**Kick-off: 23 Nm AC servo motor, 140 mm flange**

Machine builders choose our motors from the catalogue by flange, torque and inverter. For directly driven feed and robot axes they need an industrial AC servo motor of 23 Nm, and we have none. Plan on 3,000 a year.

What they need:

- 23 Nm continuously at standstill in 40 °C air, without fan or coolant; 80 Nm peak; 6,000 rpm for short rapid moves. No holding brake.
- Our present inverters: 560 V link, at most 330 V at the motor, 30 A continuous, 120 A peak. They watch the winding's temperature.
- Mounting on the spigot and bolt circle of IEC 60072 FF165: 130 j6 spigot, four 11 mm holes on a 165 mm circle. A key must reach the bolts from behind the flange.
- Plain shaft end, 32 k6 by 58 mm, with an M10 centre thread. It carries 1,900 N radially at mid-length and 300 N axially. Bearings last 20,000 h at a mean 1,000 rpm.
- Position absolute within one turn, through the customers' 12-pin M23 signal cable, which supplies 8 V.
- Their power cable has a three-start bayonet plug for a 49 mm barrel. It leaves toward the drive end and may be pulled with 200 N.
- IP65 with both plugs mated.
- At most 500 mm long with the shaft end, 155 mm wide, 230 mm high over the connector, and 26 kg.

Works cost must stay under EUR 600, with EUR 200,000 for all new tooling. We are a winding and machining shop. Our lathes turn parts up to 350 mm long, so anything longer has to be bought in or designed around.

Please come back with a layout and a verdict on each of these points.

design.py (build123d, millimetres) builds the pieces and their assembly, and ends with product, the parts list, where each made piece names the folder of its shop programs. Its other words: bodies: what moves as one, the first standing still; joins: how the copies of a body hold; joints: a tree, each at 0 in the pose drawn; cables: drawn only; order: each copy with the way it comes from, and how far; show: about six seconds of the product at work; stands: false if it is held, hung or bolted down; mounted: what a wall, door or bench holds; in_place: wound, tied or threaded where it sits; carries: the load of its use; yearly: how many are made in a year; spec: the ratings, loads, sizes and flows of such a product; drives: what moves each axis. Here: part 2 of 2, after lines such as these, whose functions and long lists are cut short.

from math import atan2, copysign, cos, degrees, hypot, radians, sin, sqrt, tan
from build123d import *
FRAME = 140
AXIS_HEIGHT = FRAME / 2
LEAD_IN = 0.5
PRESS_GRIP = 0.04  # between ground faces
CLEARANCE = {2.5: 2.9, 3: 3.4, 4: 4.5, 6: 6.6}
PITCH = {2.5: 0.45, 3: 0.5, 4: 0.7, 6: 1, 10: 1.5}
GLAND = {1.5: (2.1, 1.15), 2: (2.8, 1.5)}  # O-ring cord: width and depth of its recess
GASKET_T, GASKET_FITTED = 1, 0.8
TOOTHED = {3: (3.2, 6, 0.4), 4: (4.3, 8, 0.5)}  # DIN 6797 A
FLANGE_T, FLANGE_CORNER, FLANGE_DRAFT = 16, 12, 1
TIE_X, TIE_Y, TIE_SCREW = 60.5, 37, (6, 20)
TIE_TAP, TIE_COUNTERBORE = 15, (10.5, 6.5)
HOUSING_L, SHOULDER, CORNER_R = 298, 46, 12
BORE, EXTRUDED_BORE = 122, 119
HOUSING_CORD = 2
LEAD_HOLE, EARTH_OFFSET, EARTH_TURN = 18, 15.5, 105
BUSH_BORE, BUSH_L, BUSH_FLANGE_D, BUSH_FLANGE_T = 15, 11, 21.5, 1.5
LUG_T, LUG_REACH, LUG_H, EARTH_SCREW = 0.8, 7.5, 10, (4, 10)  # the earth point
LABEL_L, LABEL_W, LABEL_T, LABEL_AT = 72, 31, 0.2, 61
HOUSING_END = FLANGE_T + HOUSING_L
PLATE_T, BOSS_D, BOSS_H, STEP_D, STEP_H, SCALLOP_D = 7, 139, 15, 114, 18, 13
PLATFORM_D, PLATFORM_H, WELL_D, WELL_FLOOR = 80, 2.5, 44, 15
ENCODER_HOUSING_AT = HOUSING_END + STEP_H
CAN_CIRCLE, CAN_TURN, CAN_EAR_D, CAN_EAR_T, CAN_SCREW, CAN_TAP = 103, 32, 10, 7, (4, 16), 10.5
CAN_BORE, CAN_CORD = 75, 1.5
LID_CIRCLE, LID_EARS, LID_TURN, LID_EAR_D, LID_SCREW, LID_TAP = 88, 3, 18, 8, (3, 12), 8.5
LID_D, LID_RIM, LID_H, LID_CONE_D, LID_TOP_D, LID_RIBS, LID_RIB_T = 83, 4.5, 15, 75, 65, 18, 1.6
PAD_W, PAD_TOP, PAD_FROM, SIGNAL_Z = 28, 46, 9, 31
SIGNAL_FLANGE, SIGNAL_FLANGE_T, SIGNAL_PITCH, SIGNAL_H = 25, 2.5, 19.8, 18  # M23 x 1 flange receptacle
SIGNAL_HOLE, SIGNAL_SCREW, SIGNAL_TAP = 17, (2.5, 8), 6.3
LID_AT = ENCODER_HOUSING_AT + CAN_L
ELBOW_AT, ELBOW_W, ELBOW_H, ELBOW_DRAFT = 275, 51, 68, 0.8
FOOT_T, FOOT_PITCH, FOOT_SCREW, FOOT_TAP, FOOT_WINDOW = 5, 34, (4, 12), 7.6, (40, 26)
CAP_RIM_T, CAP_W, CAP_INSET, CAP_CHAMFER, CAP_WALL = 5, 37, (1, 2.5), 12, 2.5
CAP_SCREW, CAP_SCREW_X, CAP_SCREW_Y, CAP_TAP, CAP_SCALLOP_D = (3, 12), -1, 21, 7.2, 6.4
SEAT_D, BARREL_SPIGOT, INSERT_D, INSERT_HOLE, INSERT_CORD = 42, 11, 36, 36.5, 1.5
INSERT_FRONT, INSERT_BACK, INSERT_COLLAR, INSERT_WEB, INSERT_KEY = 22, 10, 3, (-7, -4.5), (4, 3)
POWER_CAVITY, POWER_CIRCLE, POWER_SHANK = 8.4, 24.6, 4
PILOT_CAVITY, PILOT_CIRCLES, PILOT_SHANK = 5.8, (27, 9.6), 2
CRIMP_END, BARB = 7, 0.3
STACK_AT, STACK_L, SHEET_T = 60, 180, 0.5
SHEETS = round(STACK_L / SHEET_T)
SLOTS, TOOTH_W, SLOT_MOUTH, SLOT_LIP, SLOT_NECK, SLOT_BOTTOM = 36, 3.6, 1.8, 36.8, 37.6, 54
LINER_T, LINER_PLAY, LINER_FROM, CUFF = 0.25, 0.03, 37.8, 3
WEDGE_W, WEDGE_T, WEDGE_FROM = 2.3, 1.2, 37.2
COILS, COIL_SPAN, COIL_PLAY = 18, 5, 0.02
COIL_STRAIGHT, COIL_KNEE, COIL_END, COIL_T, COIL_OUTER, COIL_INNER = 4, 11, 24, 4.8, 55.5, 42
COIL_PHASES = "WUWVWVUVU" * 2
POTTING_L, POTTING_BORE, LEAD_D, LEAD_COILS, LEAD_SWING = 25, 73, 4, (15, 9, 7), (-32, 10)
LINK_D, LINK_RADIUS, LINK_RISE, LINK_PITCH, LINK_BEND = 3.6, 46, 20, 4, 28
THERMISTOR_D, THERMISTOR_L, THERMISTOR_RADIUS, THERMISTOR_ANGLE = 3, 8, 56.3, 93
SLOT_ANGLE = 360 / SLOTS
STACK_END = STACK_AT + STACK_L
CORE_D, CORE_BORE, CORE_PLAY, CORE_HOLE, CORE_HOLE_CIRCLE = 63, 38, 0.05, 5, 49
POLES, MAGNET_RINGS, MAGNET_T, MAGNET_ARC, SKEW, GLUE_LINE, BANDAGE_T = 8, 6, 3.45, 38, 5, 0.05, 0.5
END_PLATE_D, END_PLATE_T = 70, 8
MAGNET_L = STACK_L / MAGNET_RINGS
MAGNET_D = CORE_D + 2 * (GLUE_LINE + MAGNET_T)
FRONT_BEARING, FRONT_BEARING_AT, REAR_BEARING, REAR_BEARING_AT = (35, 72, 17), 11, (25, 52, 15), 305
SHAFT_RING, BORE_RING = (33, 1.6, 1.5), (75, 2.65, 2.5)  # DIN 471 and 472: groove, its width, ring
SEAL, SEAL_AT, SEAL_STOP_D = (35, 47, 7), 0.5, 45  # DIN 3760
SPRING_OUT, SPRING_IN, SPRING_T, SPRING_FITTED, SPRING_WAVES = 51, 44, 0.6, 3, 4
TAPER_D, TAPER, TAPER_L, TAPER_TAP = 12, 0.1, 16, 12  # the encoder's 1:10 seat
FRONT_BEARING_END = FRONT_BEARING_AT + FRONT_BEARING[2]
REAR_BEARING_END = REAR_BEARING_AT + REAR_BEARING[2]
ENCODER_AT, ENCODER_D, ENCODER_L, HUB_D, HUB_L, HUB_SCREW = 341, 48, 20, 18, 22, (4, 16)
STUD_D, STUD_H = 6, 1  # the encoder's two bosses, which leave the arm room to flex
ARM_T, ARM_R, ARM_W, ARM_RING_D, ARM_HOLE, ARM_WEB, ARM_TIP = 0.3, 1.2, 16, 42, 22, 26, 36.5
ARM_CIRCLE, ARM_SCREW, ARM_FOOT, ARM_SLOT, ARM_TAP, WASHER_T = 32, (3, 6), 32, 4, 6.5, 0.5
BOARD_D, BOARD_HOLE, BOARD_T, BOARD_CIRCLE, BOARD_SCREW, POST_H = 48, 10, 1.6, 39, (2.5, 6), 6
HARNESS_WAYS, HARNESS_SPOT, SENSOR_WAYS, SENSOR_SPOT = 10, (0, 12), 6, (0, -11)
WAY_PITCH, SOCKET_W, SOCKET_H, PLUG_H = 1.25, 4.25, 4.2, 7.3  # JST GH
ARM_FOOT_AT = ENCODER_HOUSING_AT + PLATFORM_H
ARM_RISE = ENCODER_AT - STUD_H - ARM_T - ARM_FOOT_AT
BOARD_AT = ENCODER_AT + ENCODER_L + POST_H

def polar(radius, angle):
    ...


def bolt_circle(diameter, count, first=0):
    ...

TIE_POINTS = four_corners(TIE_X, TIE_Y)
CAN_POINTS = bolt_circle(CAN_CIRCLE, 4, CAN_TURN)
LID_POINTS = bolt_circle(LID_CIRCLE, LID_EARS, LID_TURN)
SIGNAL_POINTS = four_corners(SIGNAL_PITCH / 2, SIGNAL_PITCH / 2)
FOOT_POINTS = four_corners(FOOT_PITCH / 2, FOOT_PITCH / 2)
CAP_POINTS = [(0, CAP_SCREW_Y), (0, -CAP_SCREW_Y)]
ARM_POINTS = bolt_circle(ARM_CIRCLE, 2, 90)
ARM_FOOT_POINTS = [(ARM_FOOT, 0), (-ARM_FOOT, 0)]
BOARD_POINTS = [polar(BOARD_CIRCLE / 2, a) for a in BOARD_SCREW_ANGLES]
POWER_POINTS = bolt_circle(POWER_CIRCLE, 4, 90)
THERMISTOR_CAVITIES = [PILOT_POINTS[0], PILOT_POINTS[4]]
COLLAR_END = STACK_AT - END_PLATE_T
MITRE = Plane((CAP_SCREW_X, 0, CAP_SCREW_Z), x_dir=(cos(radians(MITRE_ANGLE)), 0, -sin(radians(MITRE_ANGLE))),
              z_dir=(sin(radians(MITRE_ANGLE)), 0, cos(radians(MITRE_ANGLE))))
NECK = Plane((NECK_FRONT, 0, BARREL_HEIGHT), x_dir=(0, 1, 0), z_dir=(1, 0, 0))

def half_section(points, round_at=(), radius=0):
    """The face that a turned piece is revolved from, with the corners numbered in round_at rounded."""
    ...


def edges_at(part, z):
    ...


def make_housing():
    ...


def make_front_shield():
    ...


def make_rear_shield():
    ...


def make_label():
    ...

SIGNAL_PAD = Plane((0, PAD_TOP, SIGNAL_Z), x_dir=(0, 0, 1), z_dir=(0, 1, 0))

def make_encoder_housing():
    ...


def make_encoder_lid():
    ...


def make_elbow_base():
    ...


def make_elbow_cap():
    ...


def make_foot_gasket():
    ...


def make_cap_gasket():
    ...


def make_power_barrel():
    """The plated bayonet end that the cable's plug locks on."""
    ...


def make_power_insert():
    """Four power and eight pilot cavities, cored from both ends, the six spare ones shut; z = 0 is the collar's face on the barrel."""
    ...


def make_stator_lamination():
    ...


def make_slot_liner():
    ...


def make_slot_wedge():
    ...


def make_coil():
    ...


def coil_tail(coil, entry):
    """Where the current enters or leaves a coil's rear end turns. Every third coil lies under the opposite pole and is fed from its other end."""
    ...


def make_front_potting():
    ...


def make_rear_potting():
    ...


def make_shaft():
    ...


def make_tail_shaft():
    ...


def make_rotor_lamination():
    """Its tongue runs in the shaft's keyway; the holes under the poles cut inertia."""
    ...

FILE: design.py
def make_end_plate():
    with BuildPart() as plate:
        with BuildSketch():
            Circle(END_PLATE_D / 2)
            Circle(CORE_BORE / 2, mode=Mode.SUBTRACT)
        extrude(amount=END_PLATE_T)
        chamfer(plate.edges().filter_by(GeomType.CIRCLE), LEAD_IN)
    return plate.part


def sleeve(inner, outer, length, start=0):
    return half_section([(inner / 2, start), (outer / 2, start), (outer / 2, start + length), (inner / 2, start + length)])


def make_magnet():
    with BuildPart() as magnet:
        revolve(sleeve(CORE_D + 2 * GLUE_LINE, MAGNET_D, MAGNET_L - 2 * GLUE_LINE, GLUE_LINE), Axis.Z, MAGNET_ARC)
    return magnet.part


def make_bandage():
    with BuildPart() as bandage:
        revolve(sleeve(MAGNET_D + GLUE_LINE, MAGNET_D + 2 * BANDAGE_T, STACK_L + END_PLATE_T, -END_PLATE_T / 2), Axis.Z)
    return bandage.part


# ---------------------------------------------------------------- Torque arm and board

def make_torque_arm():
    """Stiff against turning, and soft along the axis since its screws stand square to its feet; slots let the encoder be aligned."""
    web, top, foot = ARM_WEB + ARM_T / 2, ARM_RISE + ARM_T / 2, ARM_T / 2
    with BuildPart() as arm:
        with BuildSketch(Plane.XZ):
            with BuildLine():
                FilletPolyline((-ARM_TIP, foot), (-web, foot), (-web, top), (web, top), (web, foot), (ARM_TIP, foot), radius=ARM_R + ARM_T / 2)
            trace(line_width=ARM_T)
        extrude(amount=ARM_RING_D, both=True)
        extrude(Pos(0, 0, -1) * arm_outline(ARM_TIP, ARM_FOOT), ARM_RISE + 2, mode=Mode.INTERSECT)
    return arm.part


def arm_outline(tip, foot):
    with BuildSketch() as outline:
        Circle(ARM_RING_D / 2)
        RectangleRounded(2 * tip, ARM_W, 4)
        fillet([v for v in vertices() if abs(hypot(v.X, v.Y) - ARM_RING_D / 2) < 0.01], 1.5)
        Circle(ARM_HOLE / 2, mode=Mode.SUBTRACT)
        with Locations(ARM_POINTS):
            Circle(CLEARANCE[ARM_SCREW[0]] / 2, mode=Mode.SUBTRACT)
        with Locations((foot, 0), (-foot, 0)):
            SlotCenterToCenter(ARM_SLOT, CLEARANCE[ARM_SCREW[0]], 90, mode=Mode.SUBTRACT)
    return outline.sketch


def make_feedback_board():
    with BuildPart() as board:
        with BuildSketch():
            Circle(BOARD_D / 2)
            Circle(BOARD_HOLE / 2, mode=Mode.SUBTRACT)
            with Locations(BOARD_POINTS):
                Circle(2.7 / 2, mode=Mode.SUBTRACT)
        extrude(amount=BOARD_T)
    return board.part


# ---------------------------------------------------------------- Bought parts

def make_cap_screw(size, length):
    """ISO 4762."""
    head, key = {2.5: (4.5, 2), 3: (5.5, 2.5), 4: (7, 3), 6: (10, 5)}[size]
    edge = size / 10
    with BuildPart() as screw:
        revolve(half_section([(0, -length), (size / 2 - edge, -length), (size / 2, edge - length), (size / 2, 0), (head / 2, 0),
                              (head / 2, size - edge), (head / 2 - edge, size), (0, size)]), Axis.Z)
        with BuildSketch(Plane.XY.offset(size)):
            RegularPolygon(key / 2, 6, major_radius=False)
        extrude(amount=-0.55 * size, mode=Mode.SUBTRACT)
    return screw.part


def make_washer(bore, outside, thickness, teeth=0):
    with BuildPart() as washer:
        revolve(sleeve(bore, outside, thickness), Axis.Z)
        if teeth:
            with PolarLocations(outside / 2, teeth):
                Box(1.6, 1, 4 * thickness, mode=Mode.SUBTRACT)
    return washer.part


def make_o_ring(bore, cord):
    with BuildPart() as ring:
        Torus((bore + cord) / 2, cord / 2)
    return ring.part


def make_bearing_ring(bearing, outer):
    """The inner ring, or the outer one with its two seals."""
    bore, outside, width = bearing
    track, ball, land = (bore + outside) / 4, 0.29 * (outside - bore), 0.17 * (outside - bore)
    with BuildPart() as ring:
        revolve(sleeve(2 * track + land, outside, width) if outer else sleeve(bore, 2 * track - land, width), Axis.Z)
        chamfer(ring.edges().filter_by(GeomType.CIRCLE).group_by(SortBy.RADIUS)[-1 if outer else 0], 0.6)
        with Locations((0, 0, width / 2)):
            Torus(track, ball / 2 + (0 if outer else 0.03), mode=Mode.ADD if outer else Mode.SUBTRACT)
        for start in (0.5, width - 1.5) if outer else ():
            revolve(sleeve(2 * track - land + 0.4, 2 * track + land + 1, 1, start), Axis.Z)
    return ring.part


def make_retaining_ring(groove, thickness, beam, lug, gap):
    """DIN 471 on a shaft; DIN 472 in a bore, with beam and lug negative."""
    r = groove / 2
    with BuildPart() as ring:
        with BuildSketch():
            seat, back = (r, 0), (r + 0.75 * beam, -beam / 4)
            for (radius, shift), mode in zip((back, seat) if beam > 0 else (seat, back), (Mode.ADD, Mode.SUBTRACT)):
                with Locations((0, shift)):
                    Circle(radius, mode=mode)
            eyes = [polar(r + lug / 2, 90 + way * gap) for way in (1, -1)]
            Polygon((0, 0), polar(groove, 90 - gap), polar(groove, 90 + gap), align=None, mode=Mode.SUBTRACT)
            with Locations(eyes):
                Circle(abs(lug) / 2 - 0.1)
                Circle(1.25, mode=Mode.SUBTRACT)
        extrude(amount=thickness)
    return ring.part


def make_shaft_seal():
    """Rubber-cased, with a dust lip outside and the sealing lip toward the bearing."""
    r, case, width = SEAL[0] / 2, SEAL[1] / 2 + 0.1, SEAL[2]
    with BuildPart() as seal:
        revolve(half_section([(r + 0.6, 0), (case, 0), (case, width - 0.8), (case - 0.5, width), (case - 1.5, width), (case - 1.5, 1.6), (r + 2.4, 1.6), (r + 2.4, 6),
                              (r + 0.8, 6), (r - 0.2, 5), (r + 1, 2.6), (r + 1, 1.6), (r + 0.05, 1.2)]), Axis.Z)
    return seal.part


def make_wave_spring():
    rise = (SPRING_FITTED - SPRING_T) / 2
    with BuildPart() as spring:
        for first in range(0, 360, 180 // SPRING_WAVES):
            angles = [first + k * 30 / SPRING_WAVES for k in range(7)]
            rims = [Edge.make_spline([(*polar(d / 2, a), rise + (rise + 0.1) * cos(radians(SPRING_WAVES * a))) for a in angles],
                                     [(*polar(1, a + 90), 0) for a in (angles[0], angles[-1])]) for d in (SPRING_IN, SPRING_OUT)]
            add(Solid.extrude(Face.make_surface_from_curves(*rims), (0, 0, SPRING_T)))
    return spring.part


def make_encoder_body():
    with BuildPart() as body:
        revolve(sleeve(HUB_D + 0.4, ENCODER_D, ENCODER_L), Axis.Z)
        chamfer(body.edges().filter_by(GeomType.CIRCLE).group_by(SortBy.RADIUS)[-1], LEAD_IN)
        with Locations(Plane.XY.offset(ENCODER_L)), Locations(BOARD_POINTS):
            Cylinder(2.75, POST_H, align=(Align.CENTER, Align.CENTER, Align.MIN))
            with Locations((0, 0, POST_H)):
                Hole(BOARD_SCREW[0] / 2, POST_H)
        with Locations(ARM_POINTS):
            Cylinder(STUD_D / 2, STUD_H, align=(Align.CENTER, Align.CENTER, Align.MAX))
            Hole(ARM_SCREW[0] / 2, ARM_SCREW[1] + 1)
    return body.part


def make_encoder_hub():
    floor = TAPER_L + 1
    with BuildPart() as hub:
        revolve(half_section([(TAPER_D / 2 + LEAD_IN, 0), (HUB_D / 2, 0), (HUB_D / 2, HUB_L), (CLEARANCE[HUB_SCREW[0]] / 2, HUB_L), (CLEARANCE[HUB_SCREW[0]] / 2, floor),
                              ((TAPER_D - TAPER * floor) / 2, floor), ((TAPER_D - TAPER * LEAD_IN) / 2, LEAD_IN)]), Axis.Z)
    return hub.part


def socket_length(ways):
    return (ways - 1) * WAY_PITCH + 4.5


def make_socket(ways):
    with BuildPart() as socket:
        Box(socket_length(ways), SOCKET_W, SOCKET_H, align=(Align.CENTER, Align.CENTER, Align.MIN))
        with Locations((0, 0, SOCKET_H)):
            Box(socket_length(ways) - 2, SOCKET_W - 1.4, 2 * (SOCKET_H - 1), mode=Mode.SUBTRACT)
            with Locations((0, SOCKET_W / 2)):
                Box(3, 2, 2 * (SOCKET_H - 1), mode=Mode.SUBTRACT)
    return socket.part


def make_plug(ways):
    """Keyed by its latch rib."""
    with BuildPart() as plug, Locations((0, 0, 1)):
        Box(socket_length(ways) - 2 + PRESS_GRIP, SOCKET_W - 1.4 + PRESS_GRIP, PLUG_H - 1, align=(Align.CENTER, Align.CENTER, Align.MIN))
        Box(2.9, SOCKET_W / 2, PLUG_H - 1, align=(Align.CENTER, Align.MIN, Align.MIN))
    return plug.part


def make_signal_receptacle():
    t, top, back = SIGNAL_FLANGE_T, SIGNAL_H, SIGNAL_HOLE / 2 - 0.05
    with BuildPart() as receptacle:
        with BuildSketch():
            RectangleRounded(SIGNAL_FLANGE, SIGNAL_FLANGE, 2.5)
            with Locations(SIGNAL_POINTS):
                Circle(1.35, mode=Mode.SUBTRACT)
        extrude(amount=t)
        revolve(half_section([(0, -4), (back - LEAD_IN, -4), (back, LEAD_IN - 4), (back, t), (11, t), (11, 5), (10, 5), (10, 6.5), (11.5, 6.5), (11.5, 7.5), (10.4, 7.5),
                              (10.4, 9), (11.5, 9.6), (11.5, top - 0.6), (10.9, top), (9.6, top), (9.6, 8), (0, 8)]), Axis.Z)
        with Locations(Plane.XY.offset(8)):
            with Locations(bolt_circle(12.6, 9, 20) + bolt_circle(5, 3)):
                Cylinder(0.5, 7, align=(Align.CENTER, Align.CENTER, Align.MIN))
            with Locations((9.4, 0)):
                Box(1.6, 1.6, top - 10, align=(Align.CENTER, Align.CENTER, Align.MIN))
    return receptacle.part


def make_contact(shank):
    """A crimp pin whose sprung barb catches ahead of the insert's web; z as in the insert."""
    r, tip, catch = shank / 2, 2 - INSERT_FRONT, INSERT_WEB[0] - 0.1
    with BuildPart() as contact:
        revolve(half_section([(0, tip), (r / 2, tip), (r - 0.2, tip + 1), (r - 0.2, catch - 2), (r + BARB, catch), (r - 0.05, catch), (r - 0.05, INSERT_WEB[1]),
                              (r + 0.8, INSERT_WEB[1]), (r + 0.8, CRIMP_END), (0, CRIMP_END)]), Axis.Z)
    return contact.part


def make_earth_lug():
    with BuildPart() as lug:
        with BuildSketch():
            Circle(4)
            Rectangle(LUG_REACH, 5, align=(Align.MIN, Align.CENTER))
            Circle(2.15, mode=Mode.SUBTRACT)
        extrude(amount=LUG_T)
        with Locations((LUG_REACH, 0)):
            Cylinder(2.7, LUG_H, align=(Align.CENTER, Align.CENTER, Align.MIN))
    return lug.part


def make_lead_bush():
    r, flange = LEAD_HOLE / 2 + 0.15, BUSH_FLANGE_D / 2
    with BuildPart() as bush:
        revolve(half_section([(BUSH_BORE / 2, -BUSH_L), (r - LEAD_IN, -BUSH_L), (r, 1 - BUSH_L), (r, 0), (flange, 0), (flange, BUSH_FLANGE_T), (BUSH_BORE / 2, BUSH_FLANGE_T)],
                             round_at=(0, 6), radius=0.8), Axis.Z)
    return bush.part


def make_thermistor():
    with BuildPart() as bead:
        Cylinder(THERMISTOR_D / 2, THERMISTOR_L, align=(Align.CENTER, Align.CENTER, Align.MIN))
        fillet(edges_at(bead, 0), 1)
    return bead.part


# ---------------------------------------------------------------- Places

def station(at, x=0, y=0, turn=0, flipped=False):
    """A place in the motor: along the axis, across and up; flipped, the piece's Z points to the drive end."""
    return Location(Plane((at, x, AXIS_HEIGHT + y), x_dir=(0, 1, 0), z_dir=(1, 0, 0))) * Rot(0, 0, turn) * Rot(0, 180 * flipped, 0)


ELBOW = Pos(ELBOW_AT, 0, FRAME)
CAP = ELBOW * Location(MITRE.offset(GASKET_FITTED))
BARREL = ELBOW * Location(NECK)
INSERT = BARREL * Pos(0, 0, BARREL_SPIGOT)
SIGNAL = station(ENCODER_HOUSING_AT) * Location(SIGNAL_PAD)
EARTH = ELBOW * Pos(EARTH_OFFSET, 0, 0) * Rot(0, 0, EARTH_TURN)
SQUEEZE = (GASKET_T - GASKET_FITTED) / 2
TOOTHED_T, CAP_WASHER_T = TOOTHED[FOOT_SCREW[0]][2], TOOTHED[CAP_SCREW[0]][2]
SLOT_TURNS = [k * SLOT_ANGLE for k in range(SLOTS)]
MAGNET_PLACES = [(STACK_AT + ring * MAGNET_L, (pole + 0.5) * 360 / POLES - MAGNET_ARC / 2 + (ring / MAGNET_RINGS - 0.5) * SKEW)
                 for ring in range(MAGNET_RINGS) for pole in range(POLES)]

if __name__ == "__main__":
    stator_lamination, rotor_lamination, coil, magnet = make_stator_lamination(), make_rotor_lamination(), make_coil(), make_magnet()
    liner, wedge, end_plate, washer = make_slot_liner(), make_slot_wedge(), make_end_plate(), make_washer(3.2, 7, WASHER_T)
    tie_screw, can_screw, foot_screw, lid_screw = (make_cap_screw(*s) for s in (TIE_SCREW, CAN_SCREW, FOOT_SCREW, LID_SCREW))
    signal_screw, arm_screw, board_screw = (make_cap_screw(*s) for s in (SIGNAL_SCREW, ARM_SCREW, BOARD_SCREW))
    housing_ring, power_pin, pilot_pin = make_o_ring(BORE, HOUSING_CORD), make_contact(POWER_SHANK), make_contact(PILOT_SHANK)
    toothed_washer, cap_washer = (make_washer(*TOOTHED[size], teeth=8) for size in (FOOT_SCREW[0], CAP_SCREW[0]))
    wide, narrow = GLAND[HOUSING_CORD][1] / 2, GLAND[CAN_CORD][1] / 2
    assembly = Compound(children=[
        station(FLANGE_T) * make_housing(),  # Housing-1
        station(0) * make_front_shield(),  # Front shield-1
        station(HOUSING_END) * make_rear_shield(),  # Rear shield-1
        *[station(TIE_COUNTERBORE[1], x, y, flipped=True) * tie_screw for x, y in TIE_POINTS],  # Shield screw
        *[station(HOUSING_END + PLATE_T, x, y) * tie_screw for x, y in TIE_POINTS],  # Shield screw
        *[station(at) * housing_ring for at in (FLANGE_T + wide, HOUSING_END - wide)],  # Housing O-ring
        Location(Plane.XZ.offset(FRAME / 2)) * Pos(LABEL_AT, AXIS_HEIGHT) * make_label(),  # Rating label-1
        *[station(STACK_AT + k * SHEET_T) * stator_lamination for k in range(SHEETS)],  # Stator lamination
        *[station(STACK_AT - CUFF, turn=a) * liner for a in SLOT_TURNS],  # Slot liner
        *[station(STACK_AT - CUFF, *polar(WEDGE_FROM + WEDGE_T / 2, a), a) * wedge for a in SLOT_TURNS],  # Slot wedge
        *[station(STACK_AT + STACK_L / 2, turn=k * 360 / COILS) * coil for k in range(COILS)],  # Coil
        station(STACK_AT) * make_front_potting(),  # Front potting-1
        station(STACK_END) * make_rear_potting(),  # Rear potting-1
        station(STACK_END + POTTING_L - THERMISTOR_L, *polar(THERMISTOR_RADIUS, THERMISTOR_ANGLE)) * make_thermistor(),  # Thermistor-1
        station(0) * make_shaft(),  # Shaft-1
        station(STACK_END) * make_tail_shaft(),  # Tail shaft-1
        *[station(at) * end_plate for at in (COLLAR_END, STACK_END)],  # End plate
        *[station(STACK_AT + k * SHEET_T) * rotor_lamination for k in range(SHEETS)],  # Rotor lamination
        *[station(at, turn=a) * magnet for at, a in MAGNET_PLACES],  # Magnet
        station(STACK_AT) * make_bandage(),  # Bandage-1
        station(FRONT_BEARING_AT) * make_bearing_ring(FRONT_BEARING, False),  # Front bearing inner ring-1
        station(FRONT_BEARING_AT) * make_bearing_ring(FRONT_BEARING, True),  # Front bearing outer ring-1
        station(REAR_BEARING_AT) * make_bearing_ring(REAR_BEARING, False),  # Rear bearing inner ring-1
        station(REAR_BEARING_AT) * make_bearing_ring(REAR_BEARING, True),  # Rear bearing outer ring-1
        station(FRONT_BEARING_AT - SHAFT_RING[2]) * make_retaining_ring(SHAFT_RING[0], SHAFT_RING[2], 3.9, 5.6, 12),  # Shaft retaining ring-1
        station(FRONT_BEARING_END) * make_retaining_ring(BORE_RING[0], BORE_RING[2], -6.4, -7.8, 20),  # Bore retaining ring-1
        station(SEAL_AT) * make_shaft_seal(),  # Shaft seal-1
        station(REAR_BEARING_END) * make_wave_spring(),  # Wave spring-1
        station(ENCODER_AT) * make_encoder_body(),  # Encoder body-1
        station(ENCODER_AT) * make_encoder_hub(),  # Encoder hub-1
        station(ENCODER_AT + HUB_L) * make_cap_screw(*HUB_SCREW),  # Encoder screw-1
        station(ARM_FOOT_AT) * make_torque_arm(),  # Torque arm-1
        *[station(ENCODER_AT - STUD_H - ARM_T, x, y, flipped=True) * arm_screw for x, y in ARM_POINTS],  # Arm screw
        *[station(ARM_FOOT_AT + ARM_T + WASHER_T, x, y) * arm_screw for x, y in ARM_FOOT_POINTS],  # Arm screw
        *[station(ARM_FOOT_AT + ARM_T, x, y) * washer for x, y in ARM_FOOT_POINTS],  # Arm washer
        station(BOARD_AT) * make_feedback_board(),  # Feedback board-1
        *[station(BOARD_AT + BOARD_T, x, y) * board_screw for x, y in BOARD_POINTS],  # Board screw
        station(BOARD_AT + BOARD_T, *HARNESS_SPOT) * make_socket(HARNESS_WAYS),  # Harness socket-1
        station(BOARD_AT + BOARD_T, *HARNESS_SPOT) * make_plug(HARNESS_WAYS),  # Harness plug-1
        station(BOARD_AT + BOARD_T, *SENSOR_SPOT) * make_socket(SENSOR_WAYS),  # Sensor socket-1
        station(BOARD_AT + BOARD_T, *SENSOR_SPOT) * make_plug(SENSOR_WAYS),  # Sensor plug-1
        station(ENCODER_HOUSING_AT) * make_encoder_housing(),  # Encoder housing-1
        station(ENCODER_HOUSING_AT + narrow) * make_o_ring(PLATFORM_D, CAN_CORD),  # Encoder housing O-ring-1
        *[station(ENCODER_HOUSING_AT + CAN_EAR_T, x, y) * can_screw for x, y in CAN_POINTS],  # Encoder housing screw
        station(LID_AT) * make_encoder_lid(),  # Encoder lid-1
        station(LID_AT - narrow) * make_o_ring(CAN_BORE, CAN_CORD),  # Lid O-ring-1
        *[station(LID_AT + LID_RIM, x, y) * lid_screw for x, y in LID_POINTS],  # Cover screw
        SIGNAL * make_signal_receptacle(),  # Signal receptacle-1
        SIGNAL * Pos(0, 0, -narrow) * make_o_ring(SIGNAL_HOLE, CAN_CORD),  # Receptacle O-ring-1
        *[SIGNAL * Pos(x, y, SIGNAL_FLANGE_T) * signal_screw for x, y in SIGNAL_POINTS],  # Receptacle screw
        ELBOW * make_lead_bush(),  # Lead bush-1
        ELBOW * Pos(0, 0, -SQUEEZE) * make_foot_gasket(),  # Foot gasket-1
        ELBOW * make_elbow_base(),  # Elbow base-1
        *[ELBOW * Pos(x, y, FOOT_T) * toothed_washer for x, y in FOOT_POINTS],  # Toothed washer
        *[ELBOW * Pos(x, y, FOOT_T + TOOTHED_T) * foot_screw for x, y in FOOT_POINTS],  # Elbow screw
        CAP * Pos(0, 0, -GASKET_FITTED - SQUEEZE) * make_cap_gasket(),  # Cap gasket-1
        CAP * make_elbow_cap(),  # Elbow cap-1
        *[CAP * Pos(x, y, CAP_RIM_T) * cap_washer for x, y in CAP_POINTS],  # Cap washer
        *[CAP * Pos(x, y, CAP_RIM_T + CAP_WASHER_T) * lid_screw for x, y in CAP_POINTS],  # Cover screw
        BARREL * make_power_barrel(),  # Power barrel-1
        INSERT * make_power_insert(),  # Power insert-1
        INSERT * Pos(0, 0, INSERT_COLLAR + narrow) * make_o_ring(INSERT_D, INSERT_CORD),  # Insert O-ring-1
        *[INSERT * Pos(x, y) * power_pin for x, y in POWER_POINTS],  # Power pin
        *[INSERT * Pos(x, y) * pilot_pin for x, y in THERMISTOR_CAVITIES],  # Pilot pin
        EARTH * toothed_washer,  # Toothed washer-5
        EARTH * Pos(0, 0, TOOTHED_T) * make_earth_lug(),  # Earth lug-1
        EARTH * Pos(0, 0, TOOTHED_T + LUG_T) * make_cap_screw(*EARTH_SCREW),  # Earth screw-1
    ])


# ---------------------------------------------------------------- Product

def copies(piece, last, first=1):
    return [f"{piece}-{k}" for k in range(first, last + 1)]


def made(folder, material, finish, **more):
    return {"folder": folder, "material": material, "finish": finish, **more}


def bought(name, material, finish, grams, **more):
    return {"bought": name, "material": material, "finish": finish, "grams": grams, **more}


def screw(size):
    return {"bought": "ISO4762 M{:g}x{:g}".format(*size), "finish": "blackened steel"}


def o_ring(bore, cord):
    return {"bought": f"ORING {bore:g}x{cord:g}", "material": "rubber FKM"}


def tapped(points, size, start, end):
    return [{"male": False, "d": size, "pitch": PITCH[size], "from": [x, y, start], "to": [x, y, end]} for x, y in points]


def put(names, way=None, travel=0):
    return {"put": [names] if isinstance(names, str) else names, **({"from": list(way), "travel": travel} if way else {})}


def cable(d, finish, *stops):
    return {"d": d, "finish": finish, "through": [["stator", list(point), list(Vector(way).normalized())] for point, way in stops]}


REAR, FRONT, UP, DOWN = (1, 0, 0), (-1, 0, 0), (0, 0, 1), (0, 0, -1)
TAILS_AT = STACK_END + COIL_END


def spot(at, across_and_up):
    return at, across_and_up[0], AXIS_HEIGHT + across_and_up[1]


def to_pin(cavity):
    """The last straight of a lead, into its crimp pin."""
    x, y, z = (INSERT * Pos(*cavity, CRIMP_END)).position
    return ((x + 20, y, z), FRONT), ((x, y, z), FRONT)


def coil_link(phase, layer, start, end):
    """A sleeved wire from one coil tail to another: a plain loop if they are near, else round the back of the winding."""
    first, last = (degrees(atan2(y, x)) for x, y in (start, end))
    arc, chord = (last - first + 180) % 360 - 180, Vector(end) - Vector(start)
    way, radius, level = copysign(1, arc), LINK_RADIUS + LINK_PITCH * layer, TAILS_AT + LINK_RISE + LINK_PITCH * phase
    if abs(arc) < 2.5 * LINK_BEND:
        between = [(spot(TAILS_AT + chord.length / 2, tuple(Vector(start) + chord / 2)), (0, chord.X, chord.Y))]
    else:
        steps = int((abs(arc) - 2 * LINK_BEND) // 30) + 1
        angles = [first + way * LINK_BEND + (arc - way * 2 * LINK_BEND) * k / steps for k in range(steps + 1)]
        between = [(spot(level, polar(radius, a)), (0, *polar(way, a + 90))) for a in angles]
    return cable(LINK_D, "white plastic", (spot(TAILS_AT, start), REAR), *between, (spot(TAILS_AT, end), FRONT))


def phase_lead(coil, through, cavity, colour, *round_the_shaft):
    x, y = ELBOW_AT + through[0], through[1]
    return cable(LEAD_D, colour, (spot(TAILS_AT, coil_tail(coil, True)), REAR), *round_the_shaft, ((x, y, FRAME - BUSH_L), UP), ((x, y, FRAME + FOOT_T), UP), *to_pin(cavity))


def thermistor_lead(side, cavity):
    x, y = ELBOW_AT - 4, side - 2
    across, up = polar(THERMISTOR_RADIUS, THERMISTOR_ANGLE)
    return cable(1.2, "yellow plastic", (spot(STACK_END + POTTING_L, (across + 0.7 * side, up)), REAR), ((x, y, FRAME - 7), UP), ((x, y, FRAME + 20), UP), *to_pin(cavity))


def signal_pair(pair, colour):
    across = HARNESS_SPOT[0] + (2 * pair + 1 - HARNESS_WAYS / 2) * WAY_PITCH
    return cable(1.8, f"{colour} plastic", (spot(SIGNAL_AT, (across, PAD_TOP - 4)), DOWN), (spot(SIGNAL_AT + 10, (across, 32)), REAR),
                 (spot(PLUG_TOP + 9, (across, 22)), DOWN), (spot(PLUG_TOP, (across, HARNESS_SPOT[1])), FRONT))


CHAINS = [[k % COILS for k in range(lead, lead + COILS) if COIL_PHASES[k % COILS] == COIL_PHASES[lead]] for lead in LEAD_COILS]
STAR = [coil_tail(chain[-1], False) for chain in CHAINS]
LUG_TOP = (EARTH * Pos(LUG_REACH, 0, TOOTHED_T + LUG_H)).position
PLUG_TOP = BOARD_AT + BOARD_T + PLUG_H
SIGNAL_AT = ENCODER_HOUSING_AT + SIGNAL_Z
STATOR_STACK, ROTOR_STACK = copies("Stator lamination", SHEETS), copies("Rotor lamination", SHEETS)
MAGNETS = copies("Magnet", POLES * MAGNET_RINGS)
FRONT_BEARING_RINGS, REAR_BEARING_RINGS = ([f"{end} bearing {ring} ring-1" for ring in ("inner", "outer")] for end in ("Front", "Rear"))
ENCODER = "optical sine-cosine encoder with its own bearings, 512 periods, absolute in one turn, 5 V, 1:10 taper hub"
FRONT_BEARING_NAME = "deep groove ball bearing 6207-2RS, 35 x 72 x 17"
REAR_BEARING_NAME = "deep groove ball bearing 6205-2RS, 25 x 52 x 15"
PAINT = "black paint"

product = {
    "name": "AC servo motor, 23 Nm, 140 flange",
    "yearly": 3000,
    "pieces": {
        "Housing": made("housing", "aluminium 6063-T6", PAINT, threads=[
            *tapped(TIE_POINTS, TIE_SCREW[0], 0, TIE_TAP), *tapped(TIE_POINTS, TIE_SCREW[0], HOUSING_L, HOUSING_L - TIE_TAP)]),
        "Front shield": made("front_shield", "aluminium A356", PAINT),
        "Rear shield": made("rear_shield", "aluminium A356", PAINT),
        "Encoder housing": made("encoder_housing", "aluminium A356", PAINT),
        "Encoder lid": made("encoder_lid", "aluminium A380", PAINT),
        "Elbow base": made("elbow_base", "aluminium A356", PAINT),
        "Elbow cap": made("elbow_cap", "aluminium A380", PAINT),
        "Power barrel": made("power_barrel", "brass C360", "nickel"),
        "Power insert": made("power_insert", "PA6-GF30 V0", "black plastic"),
        "Foot gasket": made("foot_gasket", "rubber NBR", "black rubber"),
        "Cap gasket": made("cap_gasket", "rubber NBR", "black rubber"),
        "Rating label": made("rating_label", "PET", "white plastic"),
        # The strip of both stacks comes with its insulating varnish (EN 10342, C5) on both sides.
        "Stator lamination": made("stator_lamination", "electrical steel M400-50A", "steel"),
        "Rotor lamination": made("rotor_lamination", "electrical steel M400-50A", "steel"),
        "Slot liner": made("slot_liner", "PET", "#efe6c8 plastic"),
        "Slot wedge": made("slot_wedge", "phenolic laminate", "#8a5a2b plastic"),
        "Shaft": made("shaft", "alloy steel 42CrMo4", "steel"),  # its bare end is oiled after the final test
        "Tail shaft": made("tail_shaft", "alloy steel 42CrMo4", "steel"),
        "End plate": made("end_plate", "stainless steel 303", "stainless steel"),
        "Torque arm": made("torque_arm", "stainless spring steel 301", "stainless steel"),
        "Feedback board": made("feedback_board", "FR4", "green"),
        "Coil": bought("enamelled copper winding wire 1.0, class F, 5 turns of 7 strands", "copper", "copper", 136),
        "Front potting": bought("filled two-part epoxy potting resin, class F", "resin", "grey plastic", 160),
        "Rear potting": bought("filled two-part epoxy potting resin, class F, poured", "resin", "grey plastic", 170),
        "Thermistor": bought("NTC thermistor 10 k, 155 C, with two leads", "glass", "blue plastic", 0.15),
        "Magnet": bought("NdFeB arc magnet N38SH, 70 x 63 x 30, 38 degrees", "steel", "nickel", 17),
        "Bandage": bought("glass-fibre banding tape with epoxy", "fabric", "#d9cf9c plastic", 36),
        "Front bearing inner ring": bought(FRONT_BEARING_NAME, "bearing steel 100Cr6", "steel", 90),
        "Front bearing outer ring": bought(FRONT_BEARING_NAME, "bearing steel 100Cr6", "steel", 200),
        "Rear bearing inner ring": bought(REAR_BEARING_NAME, "bearing steel 100Cr6", "steel", 38),
        "Rear bearing outer ring": bought(REAR_BEARING_NAME, "bearing steel 100Cr6", "steel", 90),
        "Shaft retaining ring": bought("circlip DIN 471 35 x 1.5", "spring steel", "blackened steel", 4, flexible=True),
        "Bore retaining ring": bought("circlip DIN 472 72 x 2.5", "spring steel", "blackened steel", 18, flexible=True),
        "Shaft seal": bought("radial shaft seal DIN 3760 AS 35 x 47 x 7, FKM", "rubber FKM", "#5a3324 rubber", 9),
        "Wave spring": bought("wave spring washer 51 x 44 x 0.6, four waves, free height 4.2, 135 N at 3", "spring steel", "blackened steel", 2.5, flexible=True),

        "Encoder body": bought(ENCODER, "aluminium 6061-T6", "aluminium", 75, threads=[
            *tapped(ARM_POINTS, ARM_SCREW[0], -STUD_H, ARM_SCREW[1] + 1), *tapped(BOARD_POINTS, BOARD_SCREW[0], ENCODER_L + POST_H, ENCODER_L)]),
        "Encoder hub": bought(ENCODER, "stainless steel 303", "stainless steel", 30),
        "Harness socket": bought("socket JST BM10B-GHS-TBT", "PA6", "white plastic", 0.4),
        "Harness plug": bought("plug JST GHR-10V-S", "PA6", "white plastic", 0.3),
        "Sensor socket": bought("socket JST BM06B-GHS-TBT", "PA6", "white plastic", 0.3),
        "Sensor plug": bought("plug JST GHR-06V-S", "PA6", "white plastic", 0.2),
        "Signal receptacle": bought("M23 flange receptacle, 12 pins, IP67", "brass C360", "nickel", 35),
        "Power pin": bought("crimp pin contact 3.6, silver plated, 60 A, 4 mm2", "brass C360", "silver", 5),
        "Pilot pin": bought("crimp pin contact 1.6, silver plated, 0.5 mm2", "brass C360", "silver", 1.5),
        "Earth lug": bought("ring cable lug M4, 4 mm2, upright", "copper", "tin", 2),
        "Toothed washer": bought("toothed lock washer DIN 6797 A 4.3", "spring steel", "zinc steel", 0.11),
        "Cap washer": bought("toothed lock washer DIN 6797 A 3.2", "spring steel", "blackened steel", 0.05),
        "Lead bush": bought("flanged insulating bush 15 x 18 x 11, silicone rubber", "silicone", "#b5482a rubber", 1.5),
        "Arm washer": {"bought": "ISO7089 M3"},
        "Housing O-ring": o_ring(BORE, HOUSING_CORD),
        "Encoder housing O-ring": o_ring(PLATFORM_D, CAN_CORD),
        "Lid O-ring": o_ring(CAN_BORE, CAN_CORD),
        "Receptacle O-ring": o_ring(SIGNAL_HOLE, CAN_CORD),
        "Insert O-ring": o_ring(INSERT_D, INSERT_CORD),
        "Shield screw": screw(TIE_SCREW),
        "Encoder housing screw": screw(CAN_SCREW),
        "Encoder screw": screw(HUB_SCREW),
        "Cover screw": screw(LID_SCREW),
        "Elbow screw": screw(FOOT_SCREW),
        "Receptacle screw": screw(SIGNAL_SCREW),
        "Arm screw": screw(ARM_SCREW),
        "Board screw": screw(BOARD_SCREW),
        "Earth screw": screw(EARTH_SCREW),
    },
    "bodies": {
        "stator": ["Housing-1"],
        "rotor": ["Shaft-1", "Tail shaft-1", *copies("End plate", 2), *ROTOR_STACK, *MAGNETS, "Bandage-1", FRONT_BEARING_RINGS[0], REAR_BEARING_RINGS[0],
                  "Shaft retaining ring-1", "Encoder hub-1", "Encoder screw-1"],
    },
    # Screws without a toothed washer go in with thread locker, which is not listed
    "joins": [
        *[[sheet, next_sheet, "glue"] for sheet, next_sheet in zip(STATOR_STACK, STATOR_STACK[1:])],
        # The whole stack is shrunk into the housing, warmed to 160 C, against a depth jig.
        *[[sheet, "Housing-1", "press"] for sheet in STATOR_STACK],
        # The resin, poured under vacuum, bonds liners, wedges and coils.
        *[[f"{piece}-{slot + 1}", f"Coil-{(slot - COIL_SPAN * (slot % 2)) // 2 % COILS + 1}", "glue"] for slot in range(SLOTS) for piece in ("Slot liner", "Slot wedge")],
        *[[liner, STATOR_STACK[0], "glue"] for liner in copies("Slot liner", SLOTS)],
        ["Front potting-1", "Housing-1", "glue"], ["Rear potting-1", "Housing-1", "glue"], ["Thermistor-1", "Rear potting-1", "glue"],
        ["Tail shaft-1", "Shaft-1", "press"], ["End plate-1", "Shaft-1", "press"], ["End plate-2", "Tail shaft-1", "press"],
        *[[sheet, "Shaft-1", "glue"] for sheet in ROTOR_STACK],  # retaining compound takes up the tongues' play, as the torque reverses
        *[[name, ROTOR_STACK[int((at + MAGNET_L / 2 - STACK_AT) / SHEET_T)], "glue"] for name, (at, _) in zip(MAGNETS, MAGNET_PLACES)],
        *[["Bandage-1", plate, "glue"] for plate in copies("End plate", 2)],
        [FRONT_BEARING_RINGS[0], "Shaft-1", "press"], [REAR_BEARING_RINGS[0], "Tail shaft-1", "press"], ["Shaft seal-1", "Front shield-1", "press"],
        ["Power barrel-1", "Elbow base-1", "press"], ["Lead bush-1", "Housing-1", "press"],
        *[[pin, "Power insert-1", "snap"] for pin in copies("Power pin", 4) + copies("Pilot pin", 2)],
        *[[f"{end} socket-1", "Feedback board-1", "solder"] for end in ("Harness", "Sensor")],
        *[[f"{end} plug-1", f"{end} socket-1", "press"] for end in ("Harness", "Sensor")],  # the plugs also latch
        ["Rating label-1", "Housing-1", "glue"],
    ],
    "joints": [{"name": "shaft", "type": "hinge", "on": "stator", "moves": "rotor", "at": [0, 0, AXIS_HEIGHT], "axis": [1, 0, 0]}],
    # 30 turns a phase in a gap wave of 1.17 T give 0.89 Nm/A with cold magnets: 23 Nm at 26 A, 80 Nm at 102 A, and 325 V at 6,000 rpm.
    "drives": [{"joint": "shaft", "by": ["Coil-1", "Magnet-1"], "rated": 23, "peak": 80, "speed": 36000, "brake": False}],
    # Supply and stop circuit are the outside inverter's; the cables end at the two receptacles.
    #   Motor: 3 x 330 V from a 560 V link, with warm magnets 29 A, 113 A for 0.4 s; power pins 2 to 4, leads of 4 mm2, six coils in series a phase, star point inside.
    #   Earth: power pin 1, lead of 4 mm2, lug on the housing; toothed washers bite through the paint there and under the elbow's and cap's screws.
    #   Thermistor: 1 mA from the inverter's input; the two pilot pins, leads of 0.25 mm2.
    #   Feedback: 8 V, 0.1 A on the signal receptacle; five twisted pairs (supply, sine, cosine, encoder clock and data, memory bus) to the board,
    #   which makes 5 V and feeds the encoder by its six-wire lead.
    "cables": [
        phase_lead(LEAD_COILS[0], (3, 4.2), POWER_POINTS[3], "red plastic"),
        phase_lead(LEAD_COILS[1], (5.2, 0), POWER_POINTS[2], "black plastic", (spot(TAILS_AT + LINK_RISE, LEAD_SWING), UP)),
        phase_lead(LEAD_COILS[2], (3, -4.2), POWER_POINTS[1], "blue plastic"),
        cable(LEAD_D, "green plastic", (LUG_TOP, UP), (LUG_TOP + Vector(0, 0, 22), UP), *to_pin(POWER_POINTS[0])),
        *[coil_link(phase, k % 2, coil_tail(chain[k], False), coil_tail(chain[k + 1], True)) for phase, chain in enumerate(CHAINS) for k in range(len(chain) - 1)],
        coil_link(1, 2, STAR[0], STAR[1]),
        coil_link(2, 2, STAR[2], STAR[1]),
        thermistor_lead(1, THERMISTOR_CAVITIES[0]),
        thermistor_lead(-1, THERMISTOR_CAVITIES[1]),
        *[signal_pair(pair, colour) for pair, colour in enumerate(("red", "green", "blue", "grey", "white"))],
        cable(1.2, "grey plastic", (spot(ENCODER_AT + 14, (0, -ENCODER_D / 2)), DOWN), (spot(ENCODER_AT + 20, (0, -30)), REAR), (spot(PLUG_TOP - 2, (0, -29)), REAR),
              (spot(PLUG_TOP + 7, (0, -19)), UP), (spot(PLUG_TOP, SENSOR_SPOT), FRONT)),
    ],
    "order": [
        {"group": "stator", "steps": [
            put(STATOR_STACK[0]), *[put(sheet, REAR, 10) for sheet in STATOR_STACK[1:]],
            put(copies("Slot liner", SLOTS), REAR, 190),
            {"put": copies("Coil", COILS), "in_place": "wound"},
            put(copies("Slot wedge", SLOTS), REAR, 215)]},
        put("Housing-1"),
        put("@stator", REAR, 285),
        {"put": ["Front potting-1", "Rear potting-1"], "in_place": "poured"},
        put("Thermistor-1", REAR, 60),
        {"group": "rotor", "steps": [
            put("Shaft-1"), put("End plate-1", REAR, 195),
            *[put(sheet, REAR, STACK_L + 5 - k * SHEET_T) for k, sheet in enumerate(ROTOR_STACK)],
            put("Tail shaft-1", REAR, 50), put("End plate-2", REAR, 125),
            *[put(name, (0, *polar(1, a + MAGNET_ARC / 2)), 20) for name, (_, a) in zip(MAGNETS, MAGNET_PLACES)],
            {"put": ["Bandage-1"], "in_place": "wound"},
            put(REAR_BEARING_RINGS, REAR, 60),
            # The bore's ring waits loose on the collar, and angled pliers close it into its groove once the shield is on
            put("Bore retaining ring-1", FRONT, 95), put(FRONT_BEARING_RINGS, FRONT, 90), put("Shaft retaining ring-1", FRONT, 75),
            put("Front shield-1", FRONT, 95),
            put("Housing O-ring-1", REAR, 345)]},
        put("@rotor", FRONT, 350),
        put(copies("Shield screw", 4), FRONT, 35),
        {"group": "rear shield", "steps": [put("Rear shield-1"), put("Wave spring-1", FRONT, 30), put("Housing O-ring-2", FRONT, 20)]},
        put("@rear shield", REAR, 60),
        put(copies("Shield screw", 8, 5), REAR, 40),
        put("Shaft seal-1", FRONT, 70),
        put("Lead bush-1", UP, 20), put("Foot gasket-1", UP, 10),
        put("Toothed washer-5", UP, 10), put("Earth lug-1", UP, 10), put("Earth screw-1", UP, 25),
        {"group": "insert", "steps": [put("Power insert-1"), put("Insert O-ring-1", REAR, 15)]},
        {"group": "elbow", "steps": [put("Elbow base-1"), put("@insert", FRONT, 30), put("Power barrel-1", FRONT, 30)]},
        put("@elbow", UP, 20), put(copies("Toothed washer", 4), UP, 70), put(copies("Elbow screw", 4), UP, 80),
        put(copies("Power pin", 4) + copies("Pilot pin", 2), REAR, 100),  # crimped to their leads
        put("Cap gasket-1", MITRE.z_dir, 10), put("Elbow cap-1", MITRE.z_dir, 15), put(copies("Cap washer", 2), MITRE.z_dir, 45),
        put(copies("Cover screw", LID_EARS + 2, LID_EARS + 1), MITRE.z_dir, 50),
        {"group": "board", "steps": [put("Feedback board-1"), put(["Harness socket-1", "Sensor socket-1"], REAR, 10)]},
        {"group": "encoder", "steps": [
            put(["Encoder body-1", "Encoder hub-1"]), put("Torque arm-1", FRONT, 10), put(copies("Arm screw", 2), FRONT, 15),
            put("@board", REAR, 10), put(copies("Board screw", 3), REAR, 15), put("Sensor plug-1", REAR, 10)]},
        put("@encoder", REAR, 30), put("Encoder screw-1", REAR, 35),
        put(copies("Arm washer", 2), REAR, 45), put(copies("Arm screw", 4, 3), REAR, 50),
        put("Encoder housing O-ring-1", REAR, 50), put("Encoder housing-1", REAR, 50), put(copies("Encoder housing screw", 4), REAR, 60),
        put("Receptacle O-ring-1", UP, 10), put("Signal receptacle-1", UP, 10), put(copies("Receptacle screw", 4), UP, 30),
        put("Harness plug-1", REAR, 15),
        put("Lid O-ring-1", REAR, 10), put("Encoder lid-1", REAR, 15), put(copies("Cover screw", LID_EARS), REAR, 30),
        put("Rating label-1", (0, -1, 0), 10),
    ],
    "show": [{"move": {"shaft": 90}, "seconds": 0.8}, {"move": {"shaft": 180}, "seconds": 0.8}, {"move": {"shaft": 1260}, "seconds": 2.6, "steady": True},
             {"move": {"shaft": 0}, "seconds": 2}],
    "carries": [{"on": ["Shaft-1"], "newtons": 1900}],
    "stands": False,
    "mounted": ["Front shield-1"],
    # IP65 holds with both plugs mated.
    "spec": {"size": [449, 140, 208], "grams": 23500, "volts": 330, "ip": 65, "mates": [["Front shield-1", "PCD 165"], ["Shaft-1", "M10"]],
             "loads": [{"joint": "shaft", "newton_metres": 80}]},
}
